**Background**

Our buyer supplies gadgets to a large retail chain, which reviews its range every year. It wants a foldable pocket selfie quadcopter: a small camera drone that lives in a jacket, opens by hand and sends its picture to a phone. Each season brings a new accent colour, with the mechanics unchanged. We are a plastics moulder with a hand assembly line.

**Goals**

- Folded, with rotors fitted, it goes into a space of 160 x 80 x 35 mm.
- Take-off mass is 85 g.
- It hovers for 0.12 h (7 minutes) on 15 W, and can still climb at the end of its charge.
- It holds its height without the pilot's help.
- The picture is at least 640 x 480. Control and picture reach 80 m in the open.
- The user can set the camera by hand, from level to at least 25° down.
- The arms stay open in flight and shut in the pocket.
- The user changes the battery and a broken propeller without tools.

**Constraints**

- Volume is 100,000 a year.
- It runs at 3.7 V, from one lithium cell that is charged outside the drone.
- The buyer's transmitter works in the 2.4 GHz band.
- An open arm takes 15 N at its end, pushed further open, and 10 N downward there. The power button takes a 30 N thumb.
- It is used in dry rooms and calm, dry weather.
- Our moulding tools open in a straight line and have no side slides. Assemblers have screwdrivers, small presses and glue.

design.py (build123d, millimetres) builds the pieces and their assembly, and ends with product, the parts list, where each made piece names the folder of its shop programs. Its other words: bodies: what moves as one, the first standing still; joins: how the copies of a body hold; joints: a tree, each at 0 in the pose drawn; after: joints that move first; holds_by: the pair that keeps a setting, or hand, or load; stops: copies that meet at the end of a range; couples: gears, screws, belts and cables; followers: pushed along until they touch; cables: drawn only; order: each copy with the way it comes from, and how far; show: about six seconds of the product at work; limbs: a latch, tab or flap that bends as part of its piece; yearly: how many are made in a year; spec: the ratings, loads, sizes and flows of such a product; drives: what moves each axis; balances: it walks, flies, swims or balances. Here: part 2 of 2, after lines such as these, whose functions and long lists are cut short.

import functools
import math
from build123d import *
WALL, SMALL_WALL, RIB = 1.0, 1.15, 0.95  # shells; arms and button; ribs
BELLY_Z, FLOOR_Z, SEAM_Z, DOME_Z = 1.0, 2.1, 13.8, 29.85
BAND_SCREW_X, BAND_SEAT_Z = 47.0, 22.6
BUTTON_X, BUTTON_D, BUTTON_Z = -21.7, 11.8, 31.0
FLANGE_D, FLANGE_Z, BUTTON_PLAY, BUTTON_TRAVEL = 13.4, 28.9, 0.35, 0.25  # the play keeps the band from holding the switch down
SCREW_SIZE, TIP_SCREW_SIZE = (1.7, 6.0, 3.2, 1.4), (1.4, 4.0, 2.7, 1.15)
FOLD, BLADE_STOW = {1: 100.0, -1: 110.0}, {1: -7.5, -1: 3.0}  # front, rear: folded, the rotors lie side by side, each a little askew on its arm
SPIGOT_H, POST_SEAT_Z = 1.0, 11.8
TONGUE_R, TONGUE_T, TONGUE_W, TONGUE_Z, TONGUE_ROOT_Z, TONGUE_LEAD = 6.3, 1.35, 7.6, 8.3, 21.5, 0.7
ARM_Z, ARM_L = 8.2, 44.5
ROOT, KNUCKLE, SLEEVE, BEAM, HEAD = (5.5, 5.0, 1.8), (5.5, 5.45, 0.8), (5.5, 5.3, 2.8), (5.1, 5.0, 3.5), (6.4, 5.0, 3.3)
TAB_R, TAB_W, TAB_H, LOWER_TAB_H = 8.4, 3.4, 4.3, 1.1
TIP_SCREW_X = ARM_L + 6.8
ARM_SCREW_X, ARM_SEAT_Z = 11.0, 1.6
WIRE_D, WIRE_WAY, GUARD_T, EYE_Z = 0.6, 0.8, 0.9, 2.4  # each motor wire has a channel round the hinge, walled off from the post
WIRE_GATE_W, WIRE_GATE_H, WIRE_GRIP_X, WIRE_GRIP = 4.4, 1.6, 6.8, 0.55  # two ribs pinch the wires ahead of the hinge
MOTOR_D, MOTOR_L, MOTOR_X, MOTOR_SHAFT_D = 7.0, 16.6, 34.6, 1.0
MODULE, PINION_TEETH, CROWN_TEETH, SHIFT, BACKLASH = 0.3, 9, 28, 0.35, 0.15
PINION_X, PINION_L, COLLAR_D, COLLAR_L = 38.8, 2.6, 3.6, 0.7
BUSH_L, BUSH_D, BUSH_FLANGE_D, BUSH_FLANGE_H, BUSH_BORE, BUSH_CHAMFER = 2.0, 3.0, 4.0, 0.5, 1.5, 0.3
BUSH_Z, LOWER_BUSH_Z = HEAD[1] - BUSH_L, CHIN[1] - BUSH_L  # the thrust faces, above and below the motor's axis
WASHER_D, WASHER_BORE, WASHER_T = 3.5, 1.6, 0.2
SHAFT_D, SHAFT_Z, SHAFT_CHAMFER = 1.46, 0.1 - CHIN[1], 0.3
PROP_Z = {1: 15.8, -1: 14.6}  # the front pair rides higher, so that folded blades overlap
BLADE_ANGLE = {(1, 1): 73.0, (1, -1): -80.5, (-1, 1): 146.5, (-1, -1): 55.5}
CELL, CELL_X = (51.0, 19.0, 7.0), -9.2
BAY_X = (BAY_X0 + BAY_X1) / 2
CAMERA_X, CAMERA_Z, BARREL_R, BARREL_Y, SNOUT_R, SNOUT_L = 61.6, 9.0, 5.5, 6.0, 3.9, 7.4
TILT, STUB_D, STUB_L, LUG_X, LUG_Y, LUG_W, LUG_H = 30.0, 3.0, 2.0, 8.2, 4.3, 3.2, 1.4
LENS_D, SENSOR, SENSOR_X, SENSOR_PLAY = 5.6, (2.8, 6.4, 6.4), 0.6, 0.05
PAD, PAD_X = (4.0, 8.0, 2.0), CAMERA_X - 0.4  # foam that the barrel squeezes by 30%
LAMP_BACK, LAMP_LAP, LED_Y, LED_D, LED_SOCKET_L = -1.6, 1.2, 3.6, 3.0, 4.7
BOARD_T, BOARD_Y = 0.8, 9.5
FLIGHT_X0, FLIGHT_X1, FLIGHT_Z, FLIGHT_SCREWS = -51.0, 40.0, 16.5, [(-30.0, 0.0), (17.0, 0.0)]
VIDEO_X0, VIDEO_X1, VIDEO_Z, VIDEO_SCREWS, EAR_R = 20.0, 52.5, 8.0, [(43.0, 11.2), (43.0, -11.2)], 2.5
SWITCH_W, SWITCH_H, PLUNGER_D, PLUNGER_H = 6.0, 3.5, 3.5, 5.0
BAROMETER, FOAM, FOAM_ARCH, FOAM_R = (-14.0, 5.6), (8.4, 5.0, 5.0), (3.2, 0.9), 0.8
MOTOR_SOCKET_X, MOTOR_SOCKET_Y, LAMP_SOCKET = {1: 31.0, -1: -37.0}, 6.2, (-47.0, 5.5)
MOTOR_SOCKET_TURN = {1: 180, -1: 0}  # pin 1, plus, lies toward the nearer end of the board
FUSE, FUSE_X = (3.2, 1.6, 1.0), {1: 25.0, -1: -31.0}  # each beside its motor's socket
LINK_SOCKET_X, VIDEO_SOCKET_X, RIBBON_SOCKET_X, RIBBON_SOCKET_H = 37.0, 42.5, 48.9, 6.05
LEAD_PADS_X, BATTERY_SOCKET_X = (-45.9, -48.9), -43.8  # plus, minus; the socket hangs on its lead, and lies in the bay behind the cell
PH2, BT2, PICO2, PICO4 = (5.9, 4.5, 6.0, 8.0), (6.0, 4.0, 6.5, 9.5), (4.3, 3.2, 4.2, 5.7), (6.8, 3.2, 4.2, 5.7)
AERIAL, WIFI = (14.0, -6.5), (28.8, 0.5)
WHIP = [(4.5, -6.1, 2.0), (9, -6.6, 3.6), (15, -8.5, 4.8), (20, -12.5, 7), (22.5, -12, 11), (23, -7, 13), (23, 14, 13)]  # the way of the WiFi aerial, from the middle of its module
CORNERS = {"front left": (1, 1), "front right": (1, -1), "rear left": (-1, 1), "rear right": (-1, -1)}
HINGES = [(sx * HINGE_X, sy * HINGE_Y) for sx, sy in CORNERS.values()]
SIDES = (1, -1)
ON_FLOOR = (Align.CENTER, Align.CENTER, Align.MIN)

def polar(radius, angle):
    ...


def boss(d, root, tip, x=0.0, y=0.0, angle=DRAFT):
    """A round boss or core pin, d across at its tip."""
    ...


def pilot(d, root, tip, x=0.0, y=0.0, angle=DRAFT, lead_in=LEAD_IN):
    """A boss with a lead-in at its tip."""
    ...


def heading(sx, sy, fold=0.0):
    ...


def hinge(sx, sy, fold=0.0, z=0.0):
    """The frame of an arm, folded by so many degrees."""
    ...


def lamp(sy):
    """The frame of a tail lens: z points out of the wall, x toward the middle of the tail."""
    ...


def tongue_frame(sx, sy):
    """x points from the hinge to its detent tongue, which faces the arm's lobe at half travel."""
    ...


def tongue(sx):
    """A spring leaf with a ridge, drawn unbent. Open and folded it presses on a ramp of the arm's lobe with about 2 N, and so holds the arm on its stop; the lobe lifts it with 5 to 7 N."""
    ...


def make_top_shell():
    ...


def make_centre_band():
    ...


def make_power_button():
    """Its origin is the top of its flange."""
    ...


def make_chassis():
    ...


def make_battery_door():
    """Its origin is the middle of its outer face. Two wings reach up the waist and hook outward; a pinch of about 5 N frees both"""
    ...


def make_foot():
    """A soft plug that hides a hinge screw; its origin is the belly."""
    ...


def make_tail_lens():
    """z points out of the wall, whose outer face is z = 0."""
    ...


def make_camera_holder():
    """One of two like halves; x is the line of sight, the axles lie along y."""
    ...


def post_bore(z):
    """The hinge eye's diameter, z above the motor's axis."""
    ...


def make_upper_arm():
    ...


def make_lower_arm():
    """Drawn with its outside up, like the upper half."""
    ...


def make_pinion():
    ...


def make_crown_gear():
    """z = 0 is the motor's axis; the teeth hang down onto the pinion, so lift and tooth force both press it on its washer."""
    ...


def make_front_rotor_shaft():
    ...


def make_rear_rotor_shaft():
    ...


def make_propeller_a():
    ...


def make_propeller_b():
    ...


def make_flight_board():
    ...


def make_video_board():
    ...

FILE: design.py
def make_barometer_foam():
    """An arch of bare open-cell foam, cut in profile: its two feet are glued beside the sensor, whose vent breathes through the cells."""
    length, height, thickness = FOAM
    with BuildPart() as foam:
        with BuildSketch():
            RectangleRounded(length, height, FOAM_R)
            with Locations((0, -height / 2)):
                RectangleRounded(FOAM_ARCH[0], 2 * FOAM_ARCH[1], FOAM_R / 2, mode=Mode.SUBTRACT)
        extrude(amount=thickness)
    return foam.part


def make_camera_pad():
    with BuildPart() as pad:
        with BuildSketch():
            RectangleRounded(*PAD[:2], FOAM_R)
        extrude(amount=PAD[2])
    return pad.part


# ---------------------------------------------------------------- Bought parts


def tapping_screw(d, length, head_d, head_h):
    with BuildPart() as screw:
        with BuildSketch(Plane.XZ):
            Polygon((0, -length), (0.15, -length), (d / 2, 0.8 * d - length), (d / 2, 0), (head_d / 2, 0), (head_d / 2, 0.57 * head_h), (0.35 * head_d, head_h), (0, head_h), align=None)
        revolve(axis=Axis.Z)
        with BuildSketch(Plane.XY.offset(head_h)):
            Rectangle(d, 0.4)
            Rectangle(0.4, d)
        extrude(amount=-head_h / 2, mode=Mode.SUBTRACT)
    return screw.part


def make_screw():
    return tapping_screw(*SCREW_SIZE)


def make_tip_screw():
    return tapping_screw(*TIP_SCREW_SIZE)


def make_motor_can():
    """The shaft leaves the front face, z = 0, along +z."""
    with BuildPart() as can:
        with BuildSketch(Plane.XZ):
            bore = MOTOR_SHAFT_D / 2 + 0.02
            Polygon((0, -MOTOR_L), (MOTOR_D / 2, -MOTOR_L), (MOTOR_D / 2, -0.3), (MOTOR_D / 2 - 0.3, 0), (1.3, 0), (1.3, 0.7), (bore, 0.7), (bore, -1.0), (3.05, -1.0), (3.05, 3 - MOTOR_L), (0, 3 - MOTOR_L), align=None)
        revolve(axis=Axis.Z)
    return can.part


def make_motor_rotor():
    with BuildPart() as rotor:
        add(boss(5.8, 3.2 - MOTOR_L, -1.2, angle=0))
        add(pilot(MOTOR_SHAFT_D, -1.2, PINION_X + PINION_L - MOTOR_X, angle=0, lead_in=0.15))
    return rotor.part


def make_bush():
    """Porous bronze, filled with oil for life. Its origin is the thrust face of its flange."""
    with BuildPart() as bush:
        Cylinder(BUSH_D / 2, BUSH_L, align=ON_FLOOR)
        chamfer(bush.edges().sort_by(Axis.Z)[-1], BUSH_CHAMFER)
        Cylinder(BUSH_FLANGE_D / 2, BUSH_FLANGE_H, align=ON_FLOOR)
        Hole(BUSH_BORE / 2)
    return bush.part


def make_thrust_washer():
    with BuildPart() as washer:
        Cylinder(WASHER_D / 2, WASHER_T, align=ON_FLOOR)
        Hole(WASHER_BORE / 2)
    return washer.part


def make_cell():
    with BuildPart() as cell:
        Box(*CELL, align=ON_FLOOR)
        fillet(cell.edges().filter_by(Axis.X), 1.2)
    return cell.part


def make_camera_module():
    with BuildPart() as module:
        with Locations((SENSOR_X, 0, 0)):
            Box(*SENSOR)
        with BuildSketch(Plane.YZ):
            Circle(LENS_D / 2)
        extrude(amount=SNOUT_L - 0.3)
        with BuildSketch(Plane.YZ.offset(SNOUT_L - 0.3)):
            Circle(1.5)
        extrude(amount=-0.6, taper=45, mode=Mode.SUBTRACT)
    return module.part


def make_led():
    with BuildPart() as led:
        Cylinder(LED_D / 2, 5.15, align=ON_FLOOR)
        fillet(led.edges().sort_by(Axis.Z)[-1], 1.4)
        Cylinder(1.9, 1.0, align=ON_FLOOR)
        with GridLocations(0, 2.5, 1, 2):
            Box(0.5, 0.5, 1.5, align=(Align.CENTER, Align.CENTER, Align.MAX))
    return led.part


def make_switch():
    with BuildPart() as switch:
        Box(SWITCH_W, SWITCH_W, SWITCH_H, align=ON_FLOOR)
        add(boss(PLUNGER_D + 0.1, SWITCH_H, 1.5 - BUTTON_TRAVEL, angle=0), mode=Mode.SUBTRACT)
    return switch.part


def make_switch_plunger():
    with BuildPart() as plunger:
        add(boss(PLUNGER_D, 1.5, PLUNGER_H, angle=0))
    return plunger.part


def make_fuse():
    with BuildPart() as fuse:
        Box(*FUSE, align=ON_FLOOR)
    return fuse.part


def socket(size):
    """A shrouded header with a keyway; its pins stand in a row along x."""
    length, width, height, _ = size
    with BuildPart() as body:
        Box(length, width, height, align=ON_FLOOR)
        add(plug(size, grip=0.0), mode=Mode.SUBTRACT)
    return body.part


def plug(size, grip=0.03):
    """The mating plug, in its place in the socket, which grips its sides."""
    length, width, height, mated = size
    with BuildPart() as body:
        with Locations((0, 0, 1.5)):
            Box(length - 1.0 + grip, width - 1.0 + grip, height - 1.5, align=ON_FLOOR)
        with Locations((0, width / 4, 2.5)):
            Box(1.0, width / 2, height - 2.5, align=ON_FLOOR)
        with Locations((0, 0, height)):
            Box(length, width - 1.0, mated - height, align=ON_FLOOR)
    return body.part


# ---------------------------------------------------------------- Assembly

FLIP = Rot(180, 0, 0)
ARMS = [hinge(*c, z=ARM_Z) for c in CORNERS.values()]
ROTORS = [arm * Pos(ARM_L, 0) for arm in ARMS]
MOTORS = [arm * Pos(MOTOR_X, 0) * Rot(0, 90, 0) for arm in ARMS]
POSTS = [Pos(x, y) for x, y in HINGES]
CAMERA = Pos(CAMERA_X, 0, CAMERA_Z)
LEDS = [lamp(s) * Pos(LED_Y, 0, -LED_SOCKET_L - 1.0) for s in SIDES]
FLIGHT_TOP, VIDEO_TOP = FLIGHT_Z + BOARD_T, VIDEO_Z + BOARD_T
MOTOR_SOCKETS = [Pos(MOTOR_SOCKET_X[sx], sy * MOTOR_SOCKET_Y, FLIGHT_TOP) * Rot(0, 0, MOTOR_SOCKET_TURN[sx]) for sx, sy in CORNERS.values()]
FUSES = [Pos(FUSE_X[sx], sy * MOTOR_SOCKET_Y, FLIGHT_TOP) for sx, sy in CORNERS.values()]
LAMP_SOCKETS = [Pos(LAMP_SOCKET[0], s * LAMP_SOCKET[1], FLIGHT_TOP) * Rot(0, 0, 90) for s in SIDES]
LINK_SOCKETS = [Pos(x, 0, z) * Rot(0, 0, 90) for x, z in ((LINK_SOCKET_X, FLIGHT_TOP), (VIDEO_SOCKET_X, VIDEO_TOP))]
BATTERY_SOCKET = Plane((BATTERY_SOCKET_X, BT2[3] / 2, FLOOR_Z + BT2[0] / 2), x_dir=(0, 0, 1), z_dir=(0, -1, 0)).location


def propeller_place(corner):
    at = (hinge(*corner) * Pos(ARM_L, 0)).position
    return Pos(at.X, at.Y, PROP_Z[corner[0]]) * Rot(0, 0, BLADE_ANGLE[corner])


if __name__ == "__main__":
    upper_arm, lower_arm, lens, holder, foot = make_upper_arm(), make_lower_arm(), make_tail_lens(), make_camera_holder(), make_foot()
    propeller_a, propeller_b, crown, pinion, bush = make_propeller_a(), make_propeller_b(), make_crown_gear(), make_pinion(), make_bush()
    screw, can, rotor, washer, led = make_screw(), make_motor_can(), make_motor_rotor(), make_thrust_washer(), make_led()
    assembly = Compound(children=[
        Pos(0, 0, 0) * make_chassis(),  # Chassis-1
        Pos(0, 0, 0) * make_top_shell(),  # Top shell-1
        Pos(0, 0, 0) * make_centre_band(),  # Centre band-1
        Pos(BUTTON_X, 0, FLANGE_Z) * make_power_button(),  # Power button-1
        Pos(BAY_X, 0, BELLY_Z) * make_battery_door(),  # Battery door-1
        *[post * Pos(0, 0, BELLY_Z) * foot for post in POSTS],  # Foot
        *[lamp(s) * lens for s in SIDES],  # Tail lens
        *[place * led for place in LEDS],  # Tail LED
        *[CAMERA * Rot(a, 0, 0) * holder for a in (0, 180)],  # Camera holder
        CAMERA * make_camera_module(),  # Camera module-1
        Pos(PAD_X, 0, FLOOR_Z) * make_camera_pad(),  # Camera pad-1
        *[arm * upper_arm for arm in ARMS],  # Upper arm
        *[arm * FLIP * lower_arm for arm in ARMS],  # Lower arm
        *[place * can for place in MOTORS],  # Motor can
        *[place * rotor for place in MOTORS],  # Motor rotor
        *[place * Pos(0, 0, PINION_X - MOTOR_X) * Rot(0, 0, 180) * pinion for place in MOTORS],  # Pinion
        *[place * crown for place in ROTORS],  # Crown gear
        *[place * Pos(0, 0, SHAFT_Z) * make_front_rotor_shaft() for place in ROTORS[:2]],  # Front rotor shaft
        *[place * Pos(0, 0, SHAFT_Z) * make_rear_rotor_shaft() for place in ROTORS[2:]],  # Rear rotor shaft
        *[place * seat * bush for seat in (Pos(0, 0, BUSH_Z), FLIP * Pos(0, 0, LOWER_BUSH_Z)) for place in ROTORS],  # Bush
        *[place * Pos(0, 0, BUSH_Z - WASHER_T) * washer for place in ROTORS],  # Thrust washer
        *[propeller_place(c) * propeller_a for c in ((1, 1), (-1, -1))],  # Propeller A
        *[propeller_place(c) * propeller_b for c in ((1, -1), (-1, 1))],  # Propeller B
        Pos(0, 0, FLIGHT_Z) * make_flight_board(),  # Flight board-1
        Pos(0, 0, VIDEO_Z) * make_video_board(),  # Video board-1
        Pos(BAROMETER[0], BAROMETER[1] + FOAM[2] / 2, FLIGHT_TOP + FOAM[1] / 2) * Rot(90, 0, 0) * make_barometer_foam(),  # Barometer foam-1
        Pos(BUTTON_X, 0, FLIGHT_TOP) * make_switch(),  # Power switch-1
        Pos(BUTTON_X, 0, FLIGHT_TOP) * make_switch_plunger(),  # Switch plunger-1
        Pos(CELL_X, 0, FLOOR_Z) * make_cell(),  # Battery-1
        BATTERY_SOCKET * socket(BT2),  # Battery socket-1
        BATTERY_SOCKET * plug(BT2),  # Battery plug-1
        *[place * socket(PH2) for place in MOTOR_SOCKETS],  # Motor socket
        *[place * plug(PH2) for place in MOTOR_SOCKETS],  # Motor plug
        *[place * make_fuse() for place in FUSES],  # Motor fuse
        *[place * socket(PICO2) for place in LAMP_SOCKETS],  # Lamp socket
        *[place * plug(PICO2) for place in LAMP_SOCKETS],  # Lamp plug
        *[place * socket(PICO4) for place in LINK_SOCKETS],  # Link socket
        *[place * plug(PICO4) for place in LINK_SOCKETS],  # Link plug
        *[arm * FLIP * Pos(ARM_SCREW_X, 0, ARM_SEAT_Z + WALL) * screw for arm in ARMS],  # Arm screw
        *[arm * FLIP * Pos(TIP_SCREW_X, 0, LOWER_TAB_H) * make_tip_screw() for arm in ARMS],  # Tip screw
        *[post * Pos(0, 0, POST_SEAT_Z) * FLIP * screw for post in POSTS],  # Hinge screw
        *[Pos(s * BAND_SCREW_X, 0, BAND_SEAT_Z - WALL) * FLIP * screw for s in SIDES],  # Band screw
        *[Pos(*at, z) * screw for z, places in ((FLIGHT_TOP, FLIGHT_SCREWS), (VIDEO_TOP, VIDEO_SCREWS)) for at in places],  # Board screw
    ])


# ---------------------------------------------------------------- Product

UP, DOWN = [0, 0, 1], [0, 0, -1]
BLACK, ORANGE = "#26272a plastic", "#f0682a plastic"
SCREW, TIP_SCREW = [{"bought": f"TAPPING {d}x{length:g}"} for d, length, *_ in (SCREW_SIZE, TIP_SCREW_SIZE)]
MOTOR_KV, MOTOR_OHMS, MOTOR_IDLE_A, MOTOR_RATED_A, MOTOR_PEAK_A, CELL_VOLTS = 19000, 0.53, 0.08, 1.85, 4.0, 3.7
MOTOR = f"coreless brushed DC motor 0716, 7 x 16 mm, {CELL_VOLTS} V, {MOTOR_RATED_A} A, winding of {MOTOR_KV} rpm/V and {MOTOR_OHMS} ohm, 1 mm shaft with knurled end"
SWITCH = "tactile switch 6 x 6 x 5 with return dome, 1.6 N"
PROPELLERS = ["Propeller A-1", "Propeller B-1", "Propeller B-2", "Propeller A-2"]
SHAFTS = ["Front rotor shaft-1", "Front rotor shaft-2", "Rear rotor shaft-1", "Rear rotor shaft-2"]
RATIO = CROWN_TEETH / PINION_TEETH
MOTOR_RPM, MESH_EFFICIENCY = MOTOR_KV * (CELL_VOLTS - MOTOR_OHMS * MOTOR_RATED_A), 0.85
MOTOR_RATED, MOTOR_PEAK = [(amps - MOTOR_IDLE_A) * 30 / (math.pi * MOTOR_KV) for amps in (MOTOR_RATED_A, MOTOR_PEAK_A)]  # N m at the motor


def point(place, x=0.0, y=0.0, z=0.0):
    return [round(v, 3) for v in (place * Pos(x, y, z)).position]


def way(place, x=0.0, y=0.0, z=0.0):
    return [round(v, 5) for v in (place * Pos(x, y, z)).position - place.position]


def put(copies, direction=None, travel=30):
    return {"put": [copies] if isinstance(copies, str) else copies, **({"from": direction, "travel": travel} if direction else {})}


def every(piece, count):
    return [f"{piece}-{k + 1}" for k in range(count)]


def moulded(folder, material="ABS", finish=BLACK):
    return {"folder": folder, "material": material, "finish": finish}


def connector(name, grams):
    return {"bought": name, "material": "PA6", "finish": "white plastic", "grams": grams}


def cable(d, colour, stations, start=None, end=None):
    """A wire through (body, point) stations; start and end are the ways in which it leaves and arrives. It ends at its plug's top"""
    points = [Vector(p) for _, p in stations]
    legs = [(b - a).normalized() for a, b in zip(points, points[1:])]
    ways = [Vector(start) if start else legs[0], *((a + b).normalized() for a, b in zip(legs, legs[1:])), Vector(end) if end else legs[-1]]
    return {"d": d, "finish": f"{colour} plastic", "through": [[body, list(p), [round(v, 3) for v in w]] for (body, p), w in zip(stations, ways)]}


def motor_wire(k, name, side):
    """From the motor's back past the screw, through the grip, along its channel round the hinge, out of the gate, under the detent's tongue, and in a slack loop to the plug."""
    (sx, sy), arm = CORNERS[name], ARMS[k]
    channel = [(*polar(post_bore(0) / 2 + GUARD_T + WIRE_WAY / 2, a), -0.7) for a in (60, 80, 100, 120, 140, 157)]
    inside = [(MOTOR_X - MOTOR_L, 1.4, 0), (ARM_SCREW_X + 3.5, 2.2, -0.3), (ARM_SCREW_X, 2.8, -0.3), (WIRE_GRIP_X, 2.8, -WIRE_GRIP / 2), (4.4, 2.9, -0.5), *channel, (-5.0, 0.7, -0.8), (-6.0, 0.45, -0.9)]
    lane, plug_x, plug_z = -side * sx * sy * 0.5, abs(MOTOR_SOCKET_X[sx]), FLIGHT_TOP + PH2[3]
    loop = [(52.2 - lane, 13.0 - lane, 6.6), (56.0, 9.8 - lane, 10.0), (59.0, 10.2 - lane, 16.0), (56.0, 10.0, 22.3 + lane), (48.0, 9.0 + lane, 25.5), (plug_x + 4.5, MOTOR_SOCKET_Y + 1 + lane, plug_z + 2.2), (plug_x + 2 * lane, MOTOR_SOCKET_Y, plug_z)]
    colour = {1: ("red", "blue"), -1: ("white", "black")}[sx * sy][lane < 0]
    return cable(WIRE_D, colour, [(f"{name} arm", point(arm, x, side * y, z)) for x, y, z in inside] + [("body", (sx * x, sy * y, z)) for x, y, z in loop], way(arm, -1), DOWN)


def lamp_wire(k, side):
    """The anode is the LED's lower lead; its red wire goes to pin 1, the socket's right one."""
    sy, top = SIDES[k], PICO2[3]
    lane = side * 0.6
    stations = [point(LEDS[k], 0, side * 1.25, -1.5), (-55.2 - lane, sy * (12.6 + lane), 15.5), (-53.0, sy * (7.0 + lane), 22.5), (-49.6, sy * (LAMP_SOCKET[1] + lane), 25.0), (LAMP_SOCKET[0], sy * (LAMP_SOCKET[1] + lane), FLIGHT_TOP + top)]
    return cable(0.5, "red" if side * sy < 0 else "black", [("body", p) for p in stations], way(LEDS[k], z=-1), DOWN)


def link_wire(k, colour):
    """From the plug on the flight board to the plug on the video board."""
    y, top = (k - 1.5) * 1.25, PICO4[3]
    stations = [(LINK_SOCKET_X, y, FLIGHT_TOP + top), ((LINK_SOCKET_X + VIDEO_SOCKET_X) / 2, y, FLIGHT_TOP + top + 2.8), (VIDEO_SOCKET_X, y, FLIGHT_TOP + top - 1), (VIDEO_SOCKET_X, y, VIDEO_TOP + top)]
    return cable(0.7, colour, [("body", p) for p in stations], UP, DOWN)


def cell_lead(side, colour):
    """From the cell's end in a loop to its plug."""
    end, z = CELL_X - CELL[0] / 2, FLOOR_Z + BT2[0] / 2 + side
    stations = [(end, 2.4, z - 0.8), (end - 1.8, -1.0, z - 0.8), (end - 2.4, -4.9, z - 0.8), (end - 5.5, -8.6, z - 0.4), point(BATTERY_SOCKET, side, 0, BT2[3])]
    return cable(1.2, colour, [("body", p) for p in stations], [-0.7, -0.7, 0], [0, 1, 0])


def socket_lead(side, colour):
    """Soldered into the flight board, down through the roof and in a loop to the socket: it lets the socket hang 15 below the belly, where both halves can be pinched."""
    pad, z, lane = LEAD_PADS_X[side < 0], FLOOR_Z + BT2[0] / 2 + side, side * 0.65
    stations = [(pad, 0, FLIGHT_Z), (-45.4 + 2 * lane, -4.0 + lane, 14.2), (-40.6 + lane, -5.6 + lane, 12.2 + lane), (-37.8, -3.2, 9.1 + lane), (-36.9, 1.0, 7.9 + lane),
                (-36.9, 4.8, 7.6 + lane), (-40.2, 8.6, 6.5 + 1.3 * lane), point(BATTERY_SOCKET, side)]
    return cable(1.2, colour, [("body", p) for p in stations], [0.15, -0.7, -0.7], [0, -1, 0])


def arm_steps(k, name):
    n, along = k + 1, way(ARMS[k], 1)
    return [
        {"group": f"{name} motor", "steps": [put([f"Motor can-{n}", f"Motor rotor-{n}"]), put(f"Pinion-{n}", along, 8)]},
        {"group": f"{name} spindle", "steps": [put(SHAFTS[n - 1]), put(f"Crown gear-{n}", DOWN, 12), put(f"Thrust washer-{n}", UP, 14)]},
        {"group": f"{name} cover", "steps": [put(f"Upper arm-{n}"), put(f"Bush-{n}", DOWN, 12)]},
        {"group": f"{name} arm", "steps": [put(f"Lower arm-{n}"), put(f"Bush-{n + 4}", UP, 10), put(f"@{name} motor", UP, 12), put(f"@{name} spindle", UP, 14), put(f"@{name} cover", UP, 20), put([f"Arm screw-{n}", f"Tip screw-{n}"], DOWN, 12)]},
    ]


def stowed(corner):
    """The rotor's angle at which its blades lie along the arm, ready for folding."""
    return round((heading(*corner) - BLADE_ANGLE[corner] + 90) % 180 - 90 + corner[1] * BLADE_STOW[corner[0]], 1)


def detent(name):
    frame, (sx, sy) = tongue_frame(*CORNERS[name]), CORNERS[name]
    box = (frame * tongue(sx).split(Plane.XY.offset(TONGUE_ROOT_Z), Keep.BOTTOM)).bounding_box()
    return {"name": f"{name} detent", "of": "Top shell-1", "box": [[box.min.X - 0.1, box.min.Y - 0.1, TONGUE_Z - 0.1], [box.max.X + 0.1, box.max.Y + 0.1, TONGUE_ROOT_Z]],
            "at": point(frame, TONGUE_R + TONGUE_T / 2, 0, TONGUE_ROOT_Z), "axis": way(frame, y=-1), "range": [0, 4.7]}


LIMBS = list(enumerate(CORNERS.items(), 1))
product = {
    "name": "Foldable pocket selfie quadcopter",
    "yearly": 100000,
    "pieces": {
        "Chassis": moulded("chassis"),
        "Top shell": moulded("top_shell"),
        "Centre band": moulded("centre_band", finish=ORANGE),
        "Power button": moulded("power_button", finish="#b4b6b8 plastic"),
        "Battery door": moulded("battery_door"),
        "Foot": moulded("foot", "TPE", "black rubber"),
        "Tail lens": moulded("tail_lens", "PC", "#e6e4dc plastic"),
        "Camera holder": moulded("camera_holder"),
        "Upper arm": moulded("upper_arm"),
        "Lower arm": moulded("lower_arm"),
        "Pinion": moulded("pinion", "PA6", "white plastic"),
        "Crown gear": moulded("crown_gear", "acetal (POM)", "white plastic"),
        "Propeller A": moulded("propeller_a", "PP", ORANGE),
        "Propeller B": moulded("propeller_b", "PP", ORANGE),
        "Front rotor shaft": {"folder": "front_rotor_shaft", "material": "stainless steel 304", "finish": "stainless steel"},
        "Rear rotor shaft": {"folder": "rear_rotor_shaft", "material": "stainless steel 304", "finish": "stainless steel"},
        "Flight board": {"folder": "flight_board", "material": "FR4", "finish": "green plastic"},
        "Video board": {"folder": "video_board", "material": "FR4", "finish": "blue plastic"},
        "Barometer foam": {"folder": "barometer_foam", "material": "foam", "finish": "black foam"},
        "Camera pad": {"folder": "camera_pad", "material": "foam", "finish": "black foam"},
        "Motor can": {"bought": MOTOR, "material": "steel", "finish": "nickel", "grams": 2.5},
        "Motor rotor": {"bought": MOTOR, "material": "steel", "finish": "steel", "grams": 0.5},
        "Bush": {"bought": "flanged plain bush 1.5 x 3 x 2, flange 4 x 0.5, oil-filled sintered bronze", "material": "sintered bronze", "finish": "bronze", "grams": 0.09},
        "Thrust washer": {"bought": "thrust washer 1.6 x 3.5 x 0.2, stainless", "material": "stainless steel 304", "finish": "stainless steel", "grams": 0.012},
        "Battery": {"bought": "lithium polymer pouch cell 3.7 V 500 mAh 25C with protection circuit", "material": "plastic", "finish": "aluminium", "grams": 14},
        "Camera module": {"bought": "VGA camera module GC0308, 640 x 480, 2.8 V, with lens and 24-way ribbon", "material": "plastic", "finish": "#141a2c plastic", "grams": 0.5},
        "Tail LED": {"bought": "red LED, 3 mm, 2 V 10 mA, leads cropped", "material": "plastic", "finish": "red plastic", "grams": 0.1},
        "Power switch": {"bought": SWITCH, "material": "plastic", "finish": "black plastic", "grams": 0.2},
        "Switch plunger": {"bought": SWITCH, "material": "plastic", "finish": "black plastic", "grams": 0.05},
        "Battery socket": connector("BT2.0 socket on a 24 AWG silicone lead, 2 poles, 2.0 mm pitch, 9 A", 0.3),
        "Battery plug": connector("BT2.0 plug, 2 poles, 2.0 mm pitch, 9 A", 0.3),
        "Motor socket": connector("JST PH header B2B-PH-K, 2 A", 0.12),
        "Motor plug": connector("JST PH plug PHR-2, 2 A", 0.1),
        "Motor fuse": {"bought": "chip fuse 1206, slow-blow, 2 A", "material": "plastic", "finish": "white plastic", "grams": 0.02},
        "Lamp socket": connector("Molex PicoBlade header 53047-0210, 1 A", 0.05),
        "Lamp plug": connector("Molex PicoBlade plug 51021-0200, 1 A", 0.04),
        "Link socket": connector("Molex PicoBlade header 53047-0410, 1 A", 0.08),
        "Link plug": connector("Molex PicoBlade plug 51021-0400, 1 A", 0.06),
        "Arm screw": SCREW, "Tip screw": TIP_SCREW, "Hinge screw": SCREW, "Band screw": SCREW, "Board screw": SCREW,
    },
    "bodies": {
        "body": ["Chassis-1"],
        **{f"{name} arm": [f"{p}-{n}" for p in ("Upper arm", "Lower arm", "Motor can", "Bush", "Thrust washer", "Arm screw", "Tip screw")] + [f"Bush-{n + 4}"] for n, (name, _) in LIMBS},
        **{f"{name} rotor": [SHAFTS[n - 1], f"Crown gear-{n}", PROPELLERS[n - 1]] for n, (name, _) in LIMBS},
        **{f"{name} motor": [f"Motor rotor-{n}", f"Pinion-{n}"] for n, (name, _) in LIMBS},
        "camera": [*every("Camera holder", 2), "Camera module-1"],
        "button": ["Power button-1", "Switch plunger-1"],
    },
    "joins": [
        *[join for n, _ in LIMBS for join in (
            [f"Pinion-{n}", f"Motor rotor-{n}", "press"], [f"Crown gear-{n}", SHAFTS[n - 1], "press"], [PROPELLERS[n - 1], SHAFTS[n - 1], "press"],
            [f"Bush-{n}", f"Upper arm-{n}", "press"], [f"Bush-{n + 4}", f"Lower arm-{n}", "press"],
            [f"Motor can-{n}", f"Lower arm-{n}", "glue"], [f"Foot-{n}", "Chassis-1", "press"])],
        *[[f"Tail LED-{n}", f"Tail lens-{n}", "glue"] for n in (1, 2)],
        ["Camera holder-1", "Camera holder-2", "press"], *[["Camera module-1", half, "glue"] for half in every("Camera holder", 2)],
        ["Battery door-1", "Chassis-1", "snap"],
        ["Barometer foam-1", "Flight board-1", "glue"], ["Camera pad-1", "Chassis-1", "glue"],
        *[[copy, "Flight board-1", "solder"] for copy in ("Power switch-1", "Link socket-1", *every("Motor fuse", 4), *every("Motor socket", 4), *every("Lamp socket", 2))],
        ["Link socket-2", "Video board-1", "solder"],
        # The plugs are held by their contacts and friction locks, and pull out by hand
        *[[f"{kind} plug-{n + 1}", f"{kind} socket-{n + 1}", "press"] for kind, count in (("Battery", 1), ("Motor", 4), ("Lamp", 2), ("Link", 2)) for n in range(count)],
    ],
    "joints": [
        *[joint for n, (name, c) in LIMBS for joint in (
            {"name": f"{name} fold", "type": "hinge", "on": "body", "moves": f"{name} arm", "at": point(ARMS[n - 1]), "axis": [0, 0, c[0] * c[1]], "range": [0, FOLD[c[0]]],
             "after": {f"{name} rotor": stowed(c)}, "holds_by": ["Top shell-1", f"Upper arm-{n}"]},
            {"name": f"{name} rotor", "type": "hinge", "on": f"{name} arm", "moves": f"{name} rotor", "at": point(ROTORS[n - 1]), "axis": UP},
            {"name": f"{name} motor", "type": "hinge", "on": f"{name} arm", "moves": f"{name} motor", "at": point(MOTORS[n - 1]), "axis": way(ARMS[n - 1], 1)})],
        {"name": "camera tilt", "type": "hinge", "on": "body", "moves": "camera", "at": point(CAMERA), "axis": [0, 1, 0], "range": [0, TILT], "holds_by": ["Camera pad-1", "Camera holder-2"]},
        # The button only rests on the plunger, which does not follow it up through its play
        {"name": "button", "type": "slide", "on": "body", "moves": "button", "at": [BUTTON_X, 0, FLANGE_Z], "axis": DOWN, "range": [-BUTTON_PLAY, BUTTON_TRAVEL], "holds_by": ["Power switch-1", "Switch plunger-1"]},
    ],
    "stops": [
        *[{"joint": f"{name} fold", "at": at, "between": [f"Lower arm-{n}", "Chassis-1"]} for n, (name, c) in LIMBS for at in (0, FOLD[c[0]])],
        *[{"joint": "camera tilt", "at": at, "between": ["Camera holder-2", "Chassis-1"]} for at in (0, TILT)],
        {"joint": "button", "at": -BUTTON_PLAY, "between": ["Power button-1", "Centre band-1"]},
        {"joint": "button", "at": BUTTON_TRAVEL, "between": ["Switch plunger-1", "Power switch-1"]},
    ],
    # The teeth get a dab of plastics-safe PAO grease before the arm is closed, once the motor's glue has set
    "couples": [{"follows": f"{name} motor", "drive": f"{name} rotor", "ratio": RATIO, "between": [f"Pinion-{n}", f"Crown gear-{n}"]} for n, (name, _) in LIMBS],
    "limbs": [detent(name) for name in CORNERS],
    "followers": [{"joint": f"{name} detent", "between": [f"{name} detent", f"Upper arm-{n}"], "toward": -1} for n, (name, _) in LIMBS],
    # At 93 g a rotor hovers at 13,000 rpm and 1.5 mN m: 1.2 A at 2.8 V a motor, 16 W in all, 0.11 h. With 0.05 ohm in the cell and 0.15 in each
    # motor's wires, MOSFET and fuse, full throttle gives 15,900 rpm, 1.78 A a motor and 1.5 times the weight at 4.2 V; 1.24 times at 3.7 V, and 1.14 at 3.5 V, where it lands.
    "drives": [{"joint": f"{name} rotor", "by": [f"Motor can-{n}", f"Motor rotor-{n}"], "rated": round(MOTOR_RATED * RATIO * MESH_EFFICIENCY, 4),
                "peak": round(MOTOR_PEAK * RATIO * MESH_EFFICIENCY, 4), "speed": round(6 * MOTOR_RPM / RATIO, -3)} for n, (name, _) in LIMBS],
    "balances": True,
    # Rails. VBAT: the cell, 3.0 to 4.2 V, 4.5 A in hover and 7.5 A at full throttle, by the BT2.0 plug and 24 AWG leads to the flight board, and through its shunt.
    #   +3V0: a regulator on the flight board, 60 mA, for controller, gyro, barometer and radio.
    #   +3V3: 0.35 A, from a buck-boost converter that works down to 2.4 V, by the four-wire link to the video board, which makes +2V8.
    # Motors: 1.78 A at full throttle, ramped to stay under 4 A on starting, a 2 A slow-blow fuse in the plus line and a low-side MOSFET each, by two 30 AWG wires and a PH plug.
    #   Red and white are plus, on pin 1. Seen from the pinion, red and blue motors turn clockwise (propellers A), white and black ones anticlockwise (B).
    #   A blocked rotor draws 3 A more than its throttle asks: the controller reads that on the shunt, and stops all four within 0.1 s.
    # Tail LEDs: one MOSFET for both, two wires and a plug each.
    # Camera: its ribbon to the video board. Button: held for 2 s, the switch on the flight board wakes the controller; a touch stops the motors.
    "cables": [
        *[motor_wire(k, name, side) for k, name in enumerate(CORNERS) for side in SIDES],
        *[lamp_wire(k, side) for k in (0, 1) for side in SIDES],
        *[link_wire(k, colour) for k, colour in enumerate(("red", "black", "white", "green"))],
        *[lead(side, colour) for lead in (cell_lead, socket_lead) for side, colour in zip(SIDES, ("red", "black"))],
        # Aerials: a quarter-wave wire from the receiver, and a thin coaxial whip, 50 long, from the WiFi module's U.FL socket;
        # the whip's last 30, a quarter wave, have no screen, and lie across the nose above the camera's ribbon
        cable(0.8, "grey", [("body", (AERIAL[0] - dx, AERIAL[1], FLIGHT_TOP + dz)) for dx, dz in ((0, 0), (4, 6), (27, 7))], UP, [-1, 0, 0]),
        cable(0.8, "black", [("body", (WIFI[0] + dx, WIFI[1] + dy, VIDEO_TOP + dz)) for dx, dy, dz in WHIP], [1, 0, 0]),
        # The camera's flat ribbon rises from an upright socket, necks from 12.5 to 5 wide, and loops down between the holder's lugs; it is drawn by its thickness
        cable(0.2, "orange", [("camera", point(CAMERA, x, 0, z)) for x, z in ((SENSOR_X - SENSOR[0] / 2, 0), (-BARREL_R - 0.2, 0), (-BARREL_R - 1.8, 1.8))]
              + [("body", (RIBBON_SOCKET_X + dx, 0, VIDEO_TOP + RIBBON_SOCKET_H + dz)) for dx, dz in ((5.6, 2.0), (2.8, 4.6), (0, 2.0), (0, 0))], [-1, 0, 0], DOWN),
    ],
    "order": [
        *[step for k, name in enumerate(CORNERS) for step in arm_steps(k, name)],
        *[{"group": f"lamp {k + 1}", "steps": [put(f"Tail lens-{k + 1}"), put(f"Tail LED-{k + 1}", way(LEDS[k], z=-1), 8)]} for k in (0, 1)],
        {"group": "camera", "steps": [put("Camera holder-2"), put("Camera module-1", UP, 10), put("Camera holder-1", UP, 12)]},
        {"group": "video board", "steps": [put("Video board-1"), put("Link socket-2", UP, 8)]},
        {"group": "flight board", "steps": [put("Flight board-1"), put(["Power switch-1", "Switch plunger-1"], UP, 8), put([*every("Motor fuse", 4), *every("Motor socket", 4), *every("Lamp socket", 2), "Link socket-1"], UP, 8),
                                            put("Barometer foam-1", UP, 10)]},
        {"group": "top", "steps": [put("Top shell-1"), put("Power button-1", UP, 15), put("Centre band-1", UP, 25), put(every("Band screw", 2), DOWN, 20)]},
        put("Chassis-1"),
        put("@video board", UP, 15), put(["Board screw-3", "Board screw-4"], UP, 15),
        put("Camera pad-1", UP, 15), put("@camera", UP, 15), put("@lamp 1", UP, 10), put("@lamp 2", UP, 10),
        put("@flight board", UP, 15), put(["Board screw-1", "Board screw-2"], UP, 20),
        *[put(f"@{name} arm", UP, 25) for name in CORNERS],
        put([*every("Motor plug", 4), *every("Lamp plug", 2), *every("Link plug", 2)], UP, 20),
        put("@top", UP, 30), put(every("Hinge screw", 4), DOWN, 22), put(every("Foot", 4), DOWN, 8),
        # The socket came through the roof with the flight board, and the plug hangs on the cell: they are mated outside, and laid in the bay
        {"group": "battery connector", "steps": [put("Battery socket-1"), put("Battery plug-1", way(BATTERY_SOCKET, z=1), 8)]},
        put("@battery connector", DOWN, 12), put("Battery-1", DOWN, 12), put("Battery door-1", DOWN, 15),
        put(PROPELLERS, UP, 12),
    ],
    # The rear arms fold first and lie inboard
    "show": [
        {"move": {f"{name} rotor": stowed(c) for name, c in CORNERS.items()}, "seconds": 0.4},
        *[{"move": {f"{name} fold": FOLD[end] for name, c in CORNERS.items() if c[0] == end}, "seconds": 0.8} for end in (-1, 1)],
        *[{"move": {f"{name} fold": 0 for name, c in CORNERS.items() if c[0] == end}, "seconds": 0.8} for end in (1, -1)],
        {"move": {"camera tilt": TILT, "button": BUTTON_TRAVEL}, "seconds": 0.4},
        {"move": {"button": 0}, "light": True, "seconds": 0.2},
        {"move": {f"{name} rotor": -c[0] * c[1] * 1800 for name, c in CORNERS.items()}, "seconds": 2.5, "steady": True},
    ],
    "spec": {"grams": 85, "volts": 3.7, "watts": 15, "run_hours": 0.12,
             # A hand on an arm, sideways against its stop and down on its tip, and a thumb on the button
             "loads": [{"joint": "front left fold", "newtons": 15}, {"on": "Upper arm-1", "newtons": 10, "way": DOWN, "at": point(ROTORS[0], z=HEAD[1])},
                       {"on": "Power button-1", "newtons": 30, "way": DOWN, "at": [BUTTON_X, 0, BUTTON_Z]}]},
}
